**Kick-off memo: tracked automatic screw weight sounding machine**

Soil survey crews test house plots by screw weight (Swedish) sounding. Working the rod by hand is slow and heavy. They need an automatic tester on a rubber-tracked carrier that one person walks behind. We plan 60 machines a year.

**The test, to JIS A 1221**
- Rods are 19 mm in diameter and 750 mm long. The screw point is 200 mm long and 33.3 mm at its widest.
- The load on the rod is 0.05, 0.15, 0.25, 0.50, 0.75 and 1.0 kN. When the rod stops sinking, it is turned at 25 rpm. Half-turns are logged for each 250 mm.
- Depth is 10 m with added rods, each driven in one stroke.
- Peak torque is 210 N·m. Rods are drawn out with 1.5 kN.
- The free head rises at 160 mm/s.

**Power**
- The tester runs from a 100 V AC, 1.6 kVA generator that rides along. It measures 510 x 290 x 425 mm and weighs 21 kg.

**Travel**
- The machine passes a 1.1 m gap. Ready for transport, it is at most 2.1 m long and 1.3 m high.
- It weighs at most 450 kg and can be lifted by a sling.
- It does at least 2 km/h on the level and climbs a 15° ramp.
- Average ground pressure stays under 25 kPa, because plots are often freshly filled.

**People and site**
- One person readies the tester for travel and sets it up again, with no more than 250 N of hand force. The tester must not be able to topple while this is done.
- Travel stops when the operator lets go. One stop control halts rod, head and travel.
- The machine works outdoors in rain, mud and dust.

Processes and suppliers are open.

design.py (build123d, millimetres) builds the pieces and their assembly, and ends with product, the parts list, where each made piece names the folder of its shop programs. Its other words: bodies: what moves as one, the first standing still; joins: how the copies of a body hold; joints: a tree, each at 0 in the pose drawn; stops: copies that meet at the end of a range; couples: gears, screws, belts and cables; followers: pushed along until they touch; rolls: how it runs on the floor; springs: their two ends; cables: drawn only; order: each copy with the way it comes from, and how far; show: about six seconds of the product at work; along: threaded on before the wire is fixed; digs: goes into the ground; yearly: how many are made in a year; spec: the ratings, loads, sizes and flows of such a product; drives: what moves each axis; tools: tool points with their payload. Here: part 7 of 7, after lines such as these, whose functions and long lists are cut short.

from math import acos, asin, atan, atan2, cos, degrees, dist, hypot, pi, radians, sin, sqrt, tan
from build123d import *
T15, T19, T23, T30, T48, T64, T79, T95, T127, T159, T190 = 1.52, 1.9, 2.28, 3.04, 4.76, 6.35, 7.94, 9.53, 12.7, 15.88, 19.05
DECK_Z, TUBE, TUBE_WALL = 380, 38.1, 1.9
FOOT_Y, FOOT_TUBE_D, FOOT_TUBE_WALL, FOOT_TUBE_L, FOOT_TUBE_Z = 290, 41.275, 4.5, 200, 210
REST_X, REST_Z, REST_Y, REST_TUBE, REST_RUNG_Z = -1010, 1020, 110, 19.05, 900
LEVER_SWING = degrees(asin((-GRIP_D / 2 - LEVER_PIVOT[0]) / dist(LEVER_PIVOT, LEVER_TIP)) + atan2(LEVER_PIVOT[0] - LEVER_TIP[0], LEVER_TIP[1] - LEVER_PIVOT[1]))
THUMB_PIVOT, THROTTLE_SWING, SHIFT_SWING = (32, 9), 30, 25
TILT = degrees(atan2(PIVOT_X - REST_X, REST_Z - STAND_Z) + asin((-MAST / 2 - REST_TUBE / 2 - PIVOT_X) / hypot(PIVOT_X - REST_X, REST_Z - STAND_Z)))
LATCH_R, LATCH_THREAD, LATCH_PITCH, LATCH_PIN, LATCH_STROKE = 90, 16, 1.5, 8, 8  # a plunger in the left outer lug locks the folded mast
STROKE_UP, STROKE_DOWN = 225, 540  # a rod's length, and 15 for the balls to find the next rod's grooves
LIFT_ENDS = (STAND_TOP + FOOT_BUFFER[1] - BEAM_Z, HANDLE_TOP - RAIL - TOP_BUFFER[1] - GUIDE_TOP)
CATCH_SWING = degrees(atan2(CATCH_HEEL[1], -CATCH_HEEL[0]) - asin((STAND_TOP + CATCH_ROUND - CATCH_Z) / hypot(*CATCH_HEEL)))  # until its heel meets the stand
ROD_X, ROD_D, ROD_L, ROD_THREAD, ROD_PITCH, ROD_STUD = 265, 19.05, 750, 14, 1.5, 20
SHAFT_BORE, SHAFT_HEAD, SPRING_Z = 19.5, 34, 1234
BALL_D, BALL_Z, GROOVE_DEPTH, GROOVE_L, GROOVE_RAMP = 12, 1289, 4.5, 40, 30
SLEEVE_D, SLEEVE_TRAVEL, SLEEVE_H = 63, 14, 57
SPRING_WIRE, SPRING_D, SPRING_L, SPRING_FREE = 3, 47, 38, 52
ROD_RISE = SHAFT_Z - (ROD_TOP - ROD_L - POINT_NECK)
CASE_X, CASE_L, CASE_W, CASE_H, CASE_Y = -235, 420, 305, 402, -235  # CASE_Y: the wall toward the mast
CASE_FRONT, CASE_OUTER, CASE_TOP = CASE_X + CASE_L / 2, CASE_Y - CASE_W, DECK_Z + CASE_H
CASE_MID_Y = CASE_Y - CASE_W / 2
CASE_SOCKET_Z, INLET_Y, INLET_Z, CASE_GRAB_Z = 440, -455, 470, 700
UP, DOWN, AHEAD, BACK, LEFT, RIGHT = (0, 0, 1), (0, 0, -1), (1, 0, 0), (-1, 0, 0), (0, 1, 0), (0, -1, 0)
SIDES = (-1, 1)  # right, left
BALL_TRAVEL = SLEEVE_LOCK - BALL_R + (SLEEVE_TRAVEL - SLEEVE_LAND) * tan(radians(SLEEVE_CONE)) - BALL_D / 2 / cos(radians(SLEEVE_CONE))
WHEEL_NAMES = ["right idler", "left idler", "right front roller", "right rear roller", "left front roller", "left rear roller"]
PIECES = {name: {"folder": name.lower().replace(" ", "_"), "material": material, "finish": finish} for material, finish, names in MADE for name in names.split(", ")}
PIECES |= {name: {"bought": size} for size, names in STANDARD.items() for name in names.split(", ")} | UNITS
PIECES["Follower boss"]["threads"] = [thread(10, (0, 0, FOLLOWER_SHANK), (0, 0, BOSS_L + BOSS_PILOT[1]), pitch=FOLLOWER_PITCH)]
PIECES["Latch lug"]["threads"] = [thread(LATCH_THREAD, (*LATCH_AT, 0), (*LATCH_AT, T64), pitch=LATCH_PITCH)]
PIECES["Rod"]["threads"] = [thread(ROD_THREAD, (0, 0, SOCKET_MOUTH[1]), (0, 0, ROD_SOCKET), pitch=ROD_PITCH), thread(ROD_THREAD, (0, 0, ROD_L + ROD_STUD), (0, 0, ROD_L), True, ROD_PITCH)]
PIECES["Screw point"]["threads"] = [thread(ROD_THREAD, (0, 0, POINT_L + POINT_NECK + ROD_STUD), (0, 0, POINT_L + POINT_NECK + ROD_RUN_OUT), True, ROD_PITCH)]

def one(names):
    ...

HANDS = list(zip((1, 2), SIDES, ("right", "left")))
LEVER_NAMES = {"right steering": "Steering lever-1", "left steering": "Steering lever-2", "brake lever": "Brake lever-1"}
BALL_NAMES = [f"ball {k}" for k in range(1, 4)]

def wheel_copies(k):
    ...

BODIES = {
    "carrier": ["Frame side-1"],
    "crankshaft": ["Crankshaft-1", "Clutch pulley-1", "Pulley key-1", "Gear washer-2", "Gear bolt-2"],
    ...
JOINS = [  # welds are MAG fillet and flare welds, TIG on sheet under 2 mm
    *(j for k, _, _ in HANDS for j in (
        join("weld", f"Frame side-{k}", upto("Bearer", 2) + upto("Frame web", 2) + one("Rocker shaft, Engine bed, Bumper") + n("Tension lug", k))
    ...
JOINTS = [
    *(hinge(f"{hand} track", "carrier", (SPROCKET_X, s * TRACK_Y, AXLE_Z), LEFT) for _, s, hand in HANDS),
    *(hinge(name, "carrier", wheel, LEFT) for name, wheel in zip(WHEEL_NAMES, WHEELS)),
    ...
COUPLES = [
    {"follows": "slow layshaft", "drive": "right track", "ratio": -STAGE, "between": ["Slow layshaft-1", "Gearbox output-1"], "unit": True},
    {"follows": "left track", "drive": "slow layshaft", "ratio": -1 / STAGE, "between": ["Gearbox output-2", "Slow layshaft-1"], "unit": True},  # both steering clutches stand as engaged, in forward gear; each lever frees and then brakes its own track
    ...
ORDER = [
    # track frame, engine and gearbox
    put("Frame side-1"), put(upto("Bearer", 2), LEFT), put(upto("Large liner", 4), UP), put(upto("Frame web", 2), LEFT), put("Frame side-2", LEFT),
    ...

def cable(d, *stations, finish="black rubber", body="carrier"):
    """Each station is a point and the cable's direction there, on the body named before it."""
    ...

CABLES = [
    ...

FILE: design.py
    cable(8, ((CASE_FRONT + 30, -245, DECK_Z + 4), (0, -0.4, 1)), ((CASE_FRONT + 16, CASE_MID_Y + 35, 660), (0, -0.4, 1)), ((CASE_FRONT + 10, CASE_MID_Y - 40, 684), RIGHT), ((CASE_FRONT + 8, CASE_OUTER + 10, 684), RIGHT),
          ((CASE_FRONT - 25, CASE_OUTER - 20, 684), BACK), ((CASE_X - CASE_L / 2 + 25, CASE_OUTER - 20, 684), BACK), ((CASE_X - CASE_L / 2 - 8, CASE_OUTER + 10, 684), LEFT),
          ((CASE_X - CASE_L / 2 - 20, CASE_MID_Y - 70, CASE_GRAB_Z - 8), LEFT)),
]

product = {
    "name": "Tracked automatic screw weight sounding machine",
    "yearly": 60,
    "pieces": PIECES,
    "bodies": BODIES,
    "joins": JOINS,
    "joints": JOINTS,

    "stops": [
        {"joint": "tilt", "at": 0, "between": ["Stand tube-1", "Deck plate-1"]}, {"joint": "tilt", "at": TILT, "between": ["Mast back-1", "Rest bar-1"]},
        {"joint": "lift", "at": LIFT_ENDS[0], "between": ["Carriage side-1", "Lower buffer-1"]}, {"joint": "lift", "at": LIFT_ENDS[1], "between": ["Upper buffer-1", "Handle bar-1"]},
        {"joint": "catch", "at": 0, "between": ["Mast catch-1", "Catch keeper-1"]}, {"joint": "catch", "at": CATCH_SWING, "between": ["Mast catch-1", "Cross member-1"]},
        {"joint": "sleeve", "at": 0, "between": ["Chuck sleeve-1", "Chuck collar-1"]}, {"joint": "sleeve", "at": -SLEEVE_TRAVEL, "between": ["Chuck sleeve-1", "Chuck shaft-1"]},
        *({"joint": name, "at": end, "between": [f"Ball-{k}", other]} for k, name in enumerate(BALL_NAMES, 1) for end, other in ((0, "Rod-1"), (BALL_TRAVEL, "Chuck sleeve-1"))),
        {"joint": "rod", "at": -ROD_RISE, "between": ["Screw point-1", "Chuck shaft-1"]},
        *({"joint": "latch", "at": end, "between": one("Latch pin, Latch body")} for end in (0, LATCH_STROKE)),
        *({"joint": name, "at": end, "between": [copy, other]} for k, (name, copy) in enumerate(LEVER_NAMES.items(), 1) for end, other in ((0, f"Lever bracket-{k}"), (LEVER_SWING, f"Grip-{min(k, 2)}"))),
        *({"joint": "throttle", "at": end, "between": one("Throttle lever, Throttle housing")} for end in (0, THROTTLE_SWING)),
        *({"joint": "shift", "at": s * SHIFT_SWING, "between": one("Shift lever, Shift housing")} for s in SIDES),
        *({"joint": f"{hand} leg", "at": end, "between": [f"Foot tube-{k}", f"Foot {stop}-{k}"]} for k, _, hand in HANDS for end, stop in ((0, "gusset"), (90, "stop"))),
        *({"joint": f"{hand} foot", "at": FOOT_TUBE_Z - T64, "between": [f"Foot plate-{k}", f"Foot tube-{k}"]} for k, _, hand in HANDS),
    ],
    "couples": COUPLES,
    "followers": [{"joint": "catch", "between": ["Mast catch-1", "Carriage side-2"], "toward": -1}],
    "springs": [{"copy": "Sleeve spring-1", "from": ["chuck", [ROD_X, 0, SPRING_Z]], "to": ["sleeve", [ROD_X, 0, SPRING_Z + SPRING_L]]}],
    "drives": [
        {"joint": "right track", "by": ["Engine-1", "Crankshaft-1"], "rated": 180, "peak": 210, "speed": 380, "brake": True},  # both tracks together: 5.7 N m at most, 46:1, 80 % efficient
        {"joint": "lift", "by": ["Lift motor-1", "Lift motor shaft-1"], "rated": 3150, "peak": 4200, "speed": 160, "brake": True},  # 2.7 N m to 50 Hz, 57:1, 87 % efficient; full speed is 72 Hz; the inverter limits the peak
        {"joint": "chuck", "by": ["Turn motor-1", "Turn motor shaft-1"], "rated": 130, "peak": 210, "speed": 150, "brake": True},  # 2.3 N m at full speed, 67:1, 87 % efficient
    ],
    "tools": [{"on": "Chuck shaft-1", "at": [ROD_X, 0, BALL_Z], "payload_kg": 153}],  # it draws rods with 1.5 kN
    "rolls": {"along": AHEAD, "wheels": [[name, wheel_copies(k)[0]] for k, name in enumerate(WHEEL_NAMES[:2], 1)], "driven_by": "right idler"},
    "digs": ["Screw point-1"],
    # 100 V AC, 16 A from the generator: cord, leakage breaker, then the 24 V supply and, through the contactor, both inverters (8 A each at most).
    # Earth: from the cord to a stud in the case, and on to the panel, the door, the inverters and, through the main cable, the lift unit's socket bracket, its hood and both motors.
    # 3 x 200 V, 2.5 A (5 A peak) from inverter 1 to the lift motor, and from inverter 2 to the turn motor: main cable, then the hose, each with shrouded contacts on the side that feeds.
    # The sinking carriage gives back up to 150 W, which inverter 1 leads into the brake resistor.
    # 24 V, 3.2 A: fan, processor board, display, keypad, printer, contactor coil, hour counter, sensors and both motors' brakes (0.6 A each, switched by the board, each on two cores of its own in the main cable).
    # Fan, display, printer and brakes take 57 of its 77 W. The hose's 11 poles: three for the turn motor, two for its brake, two to supply the sensors, one each for pickup and load signal, two for the pilot loop.
    # The board is conformally coated; it makes its own 5 V and commands the inverters and the display over RS-485. Plugs with unlike pins differ in series or in their number of ways.
    # Depth encoder, limit switches, jog switch, turn pickup and load cell amplifier reach the board's inputs through the main cable.
    # Stop button: one opener feeds the contactor's coil and both inverters' safe-torque-off inputs; the other feeds both motors' brakes, which so close whatever inverters and processor do.
    # Both openers are fed through a pilot loop, on late-making contacts of both ends of the main cable and of the hose's plug, bridged in the turn motor's terminal box: drawing a plug stops as the button does.
    # The button's closer earths the engine's magneto, as the kill switch on the handlebar does. Its lead plugs into the controller and is clipped to the deck.
    # Two more cores of that lead, bridged at the engine, go to an input of the board: if it is broken or unplugged the display warns, and a test starts only once work off the carrier is confirmed.
    # The tracks' brake closes by its spring when the brake lever is let go, in neutral too.
    "cables": CABLES,
    "order": ORDER,
    "show": [
        {"move": {"lift": -340}, "seconds": 1},
        {"move": {"lift": -STROKE_DOWN, "chuck": 720}, "seconds": 1.6, "steady": True},
        {"move": {"lift": -300}, "seconds": 0.8},
        {"move": {"sleeve": -SLEEVE_TRAVEL}, "seconds": 0.2},
        {"move": {name: BALL_TRAVEL for name in BALL_NAMES}, "seconds": 0.1},
        {"move": {"lift": -STROKE_DOWN, "rod": 300 - STROKE_DOWN}, "seconds": 0.8},
        {"move": {"right foot": 180, "left foot": 180, "right clamp": 90, "left clamp": 90, "latch": LATCH_STROKE}, "seconds": 0.7},
        {"move": {"tilt": TILT - 0.2}, "seconds": 1},
        {"move": {"latch": 0, "brake lever": LEVER_SWING - 1, "shift": -SHIFT_SWING + 1, "throttle": THROTTLE_SWING - 1}, "seconds": 0.3},
        {"move": {"right track": 240}, "seconds": 1.2},
    ],
    "spec": {
        "grams": 350000,
        "volts": 100, "watts": 1600,
        "loads": [{"joint": "chuck", "newton_metres": 210}, {"on": "Chuck shaft-1", "newtons": 1500, "way": DOWN, "at": [ROD_X, 0, BALL_Z]},
                  {"on": "Rest bar-1", "newtons": 350, "way": [-cos(radians(TILT)), 0, -sin(radians(TILT))], "at": [REST_X, 0, REST_Z]}],  # the folded mast
    },
}
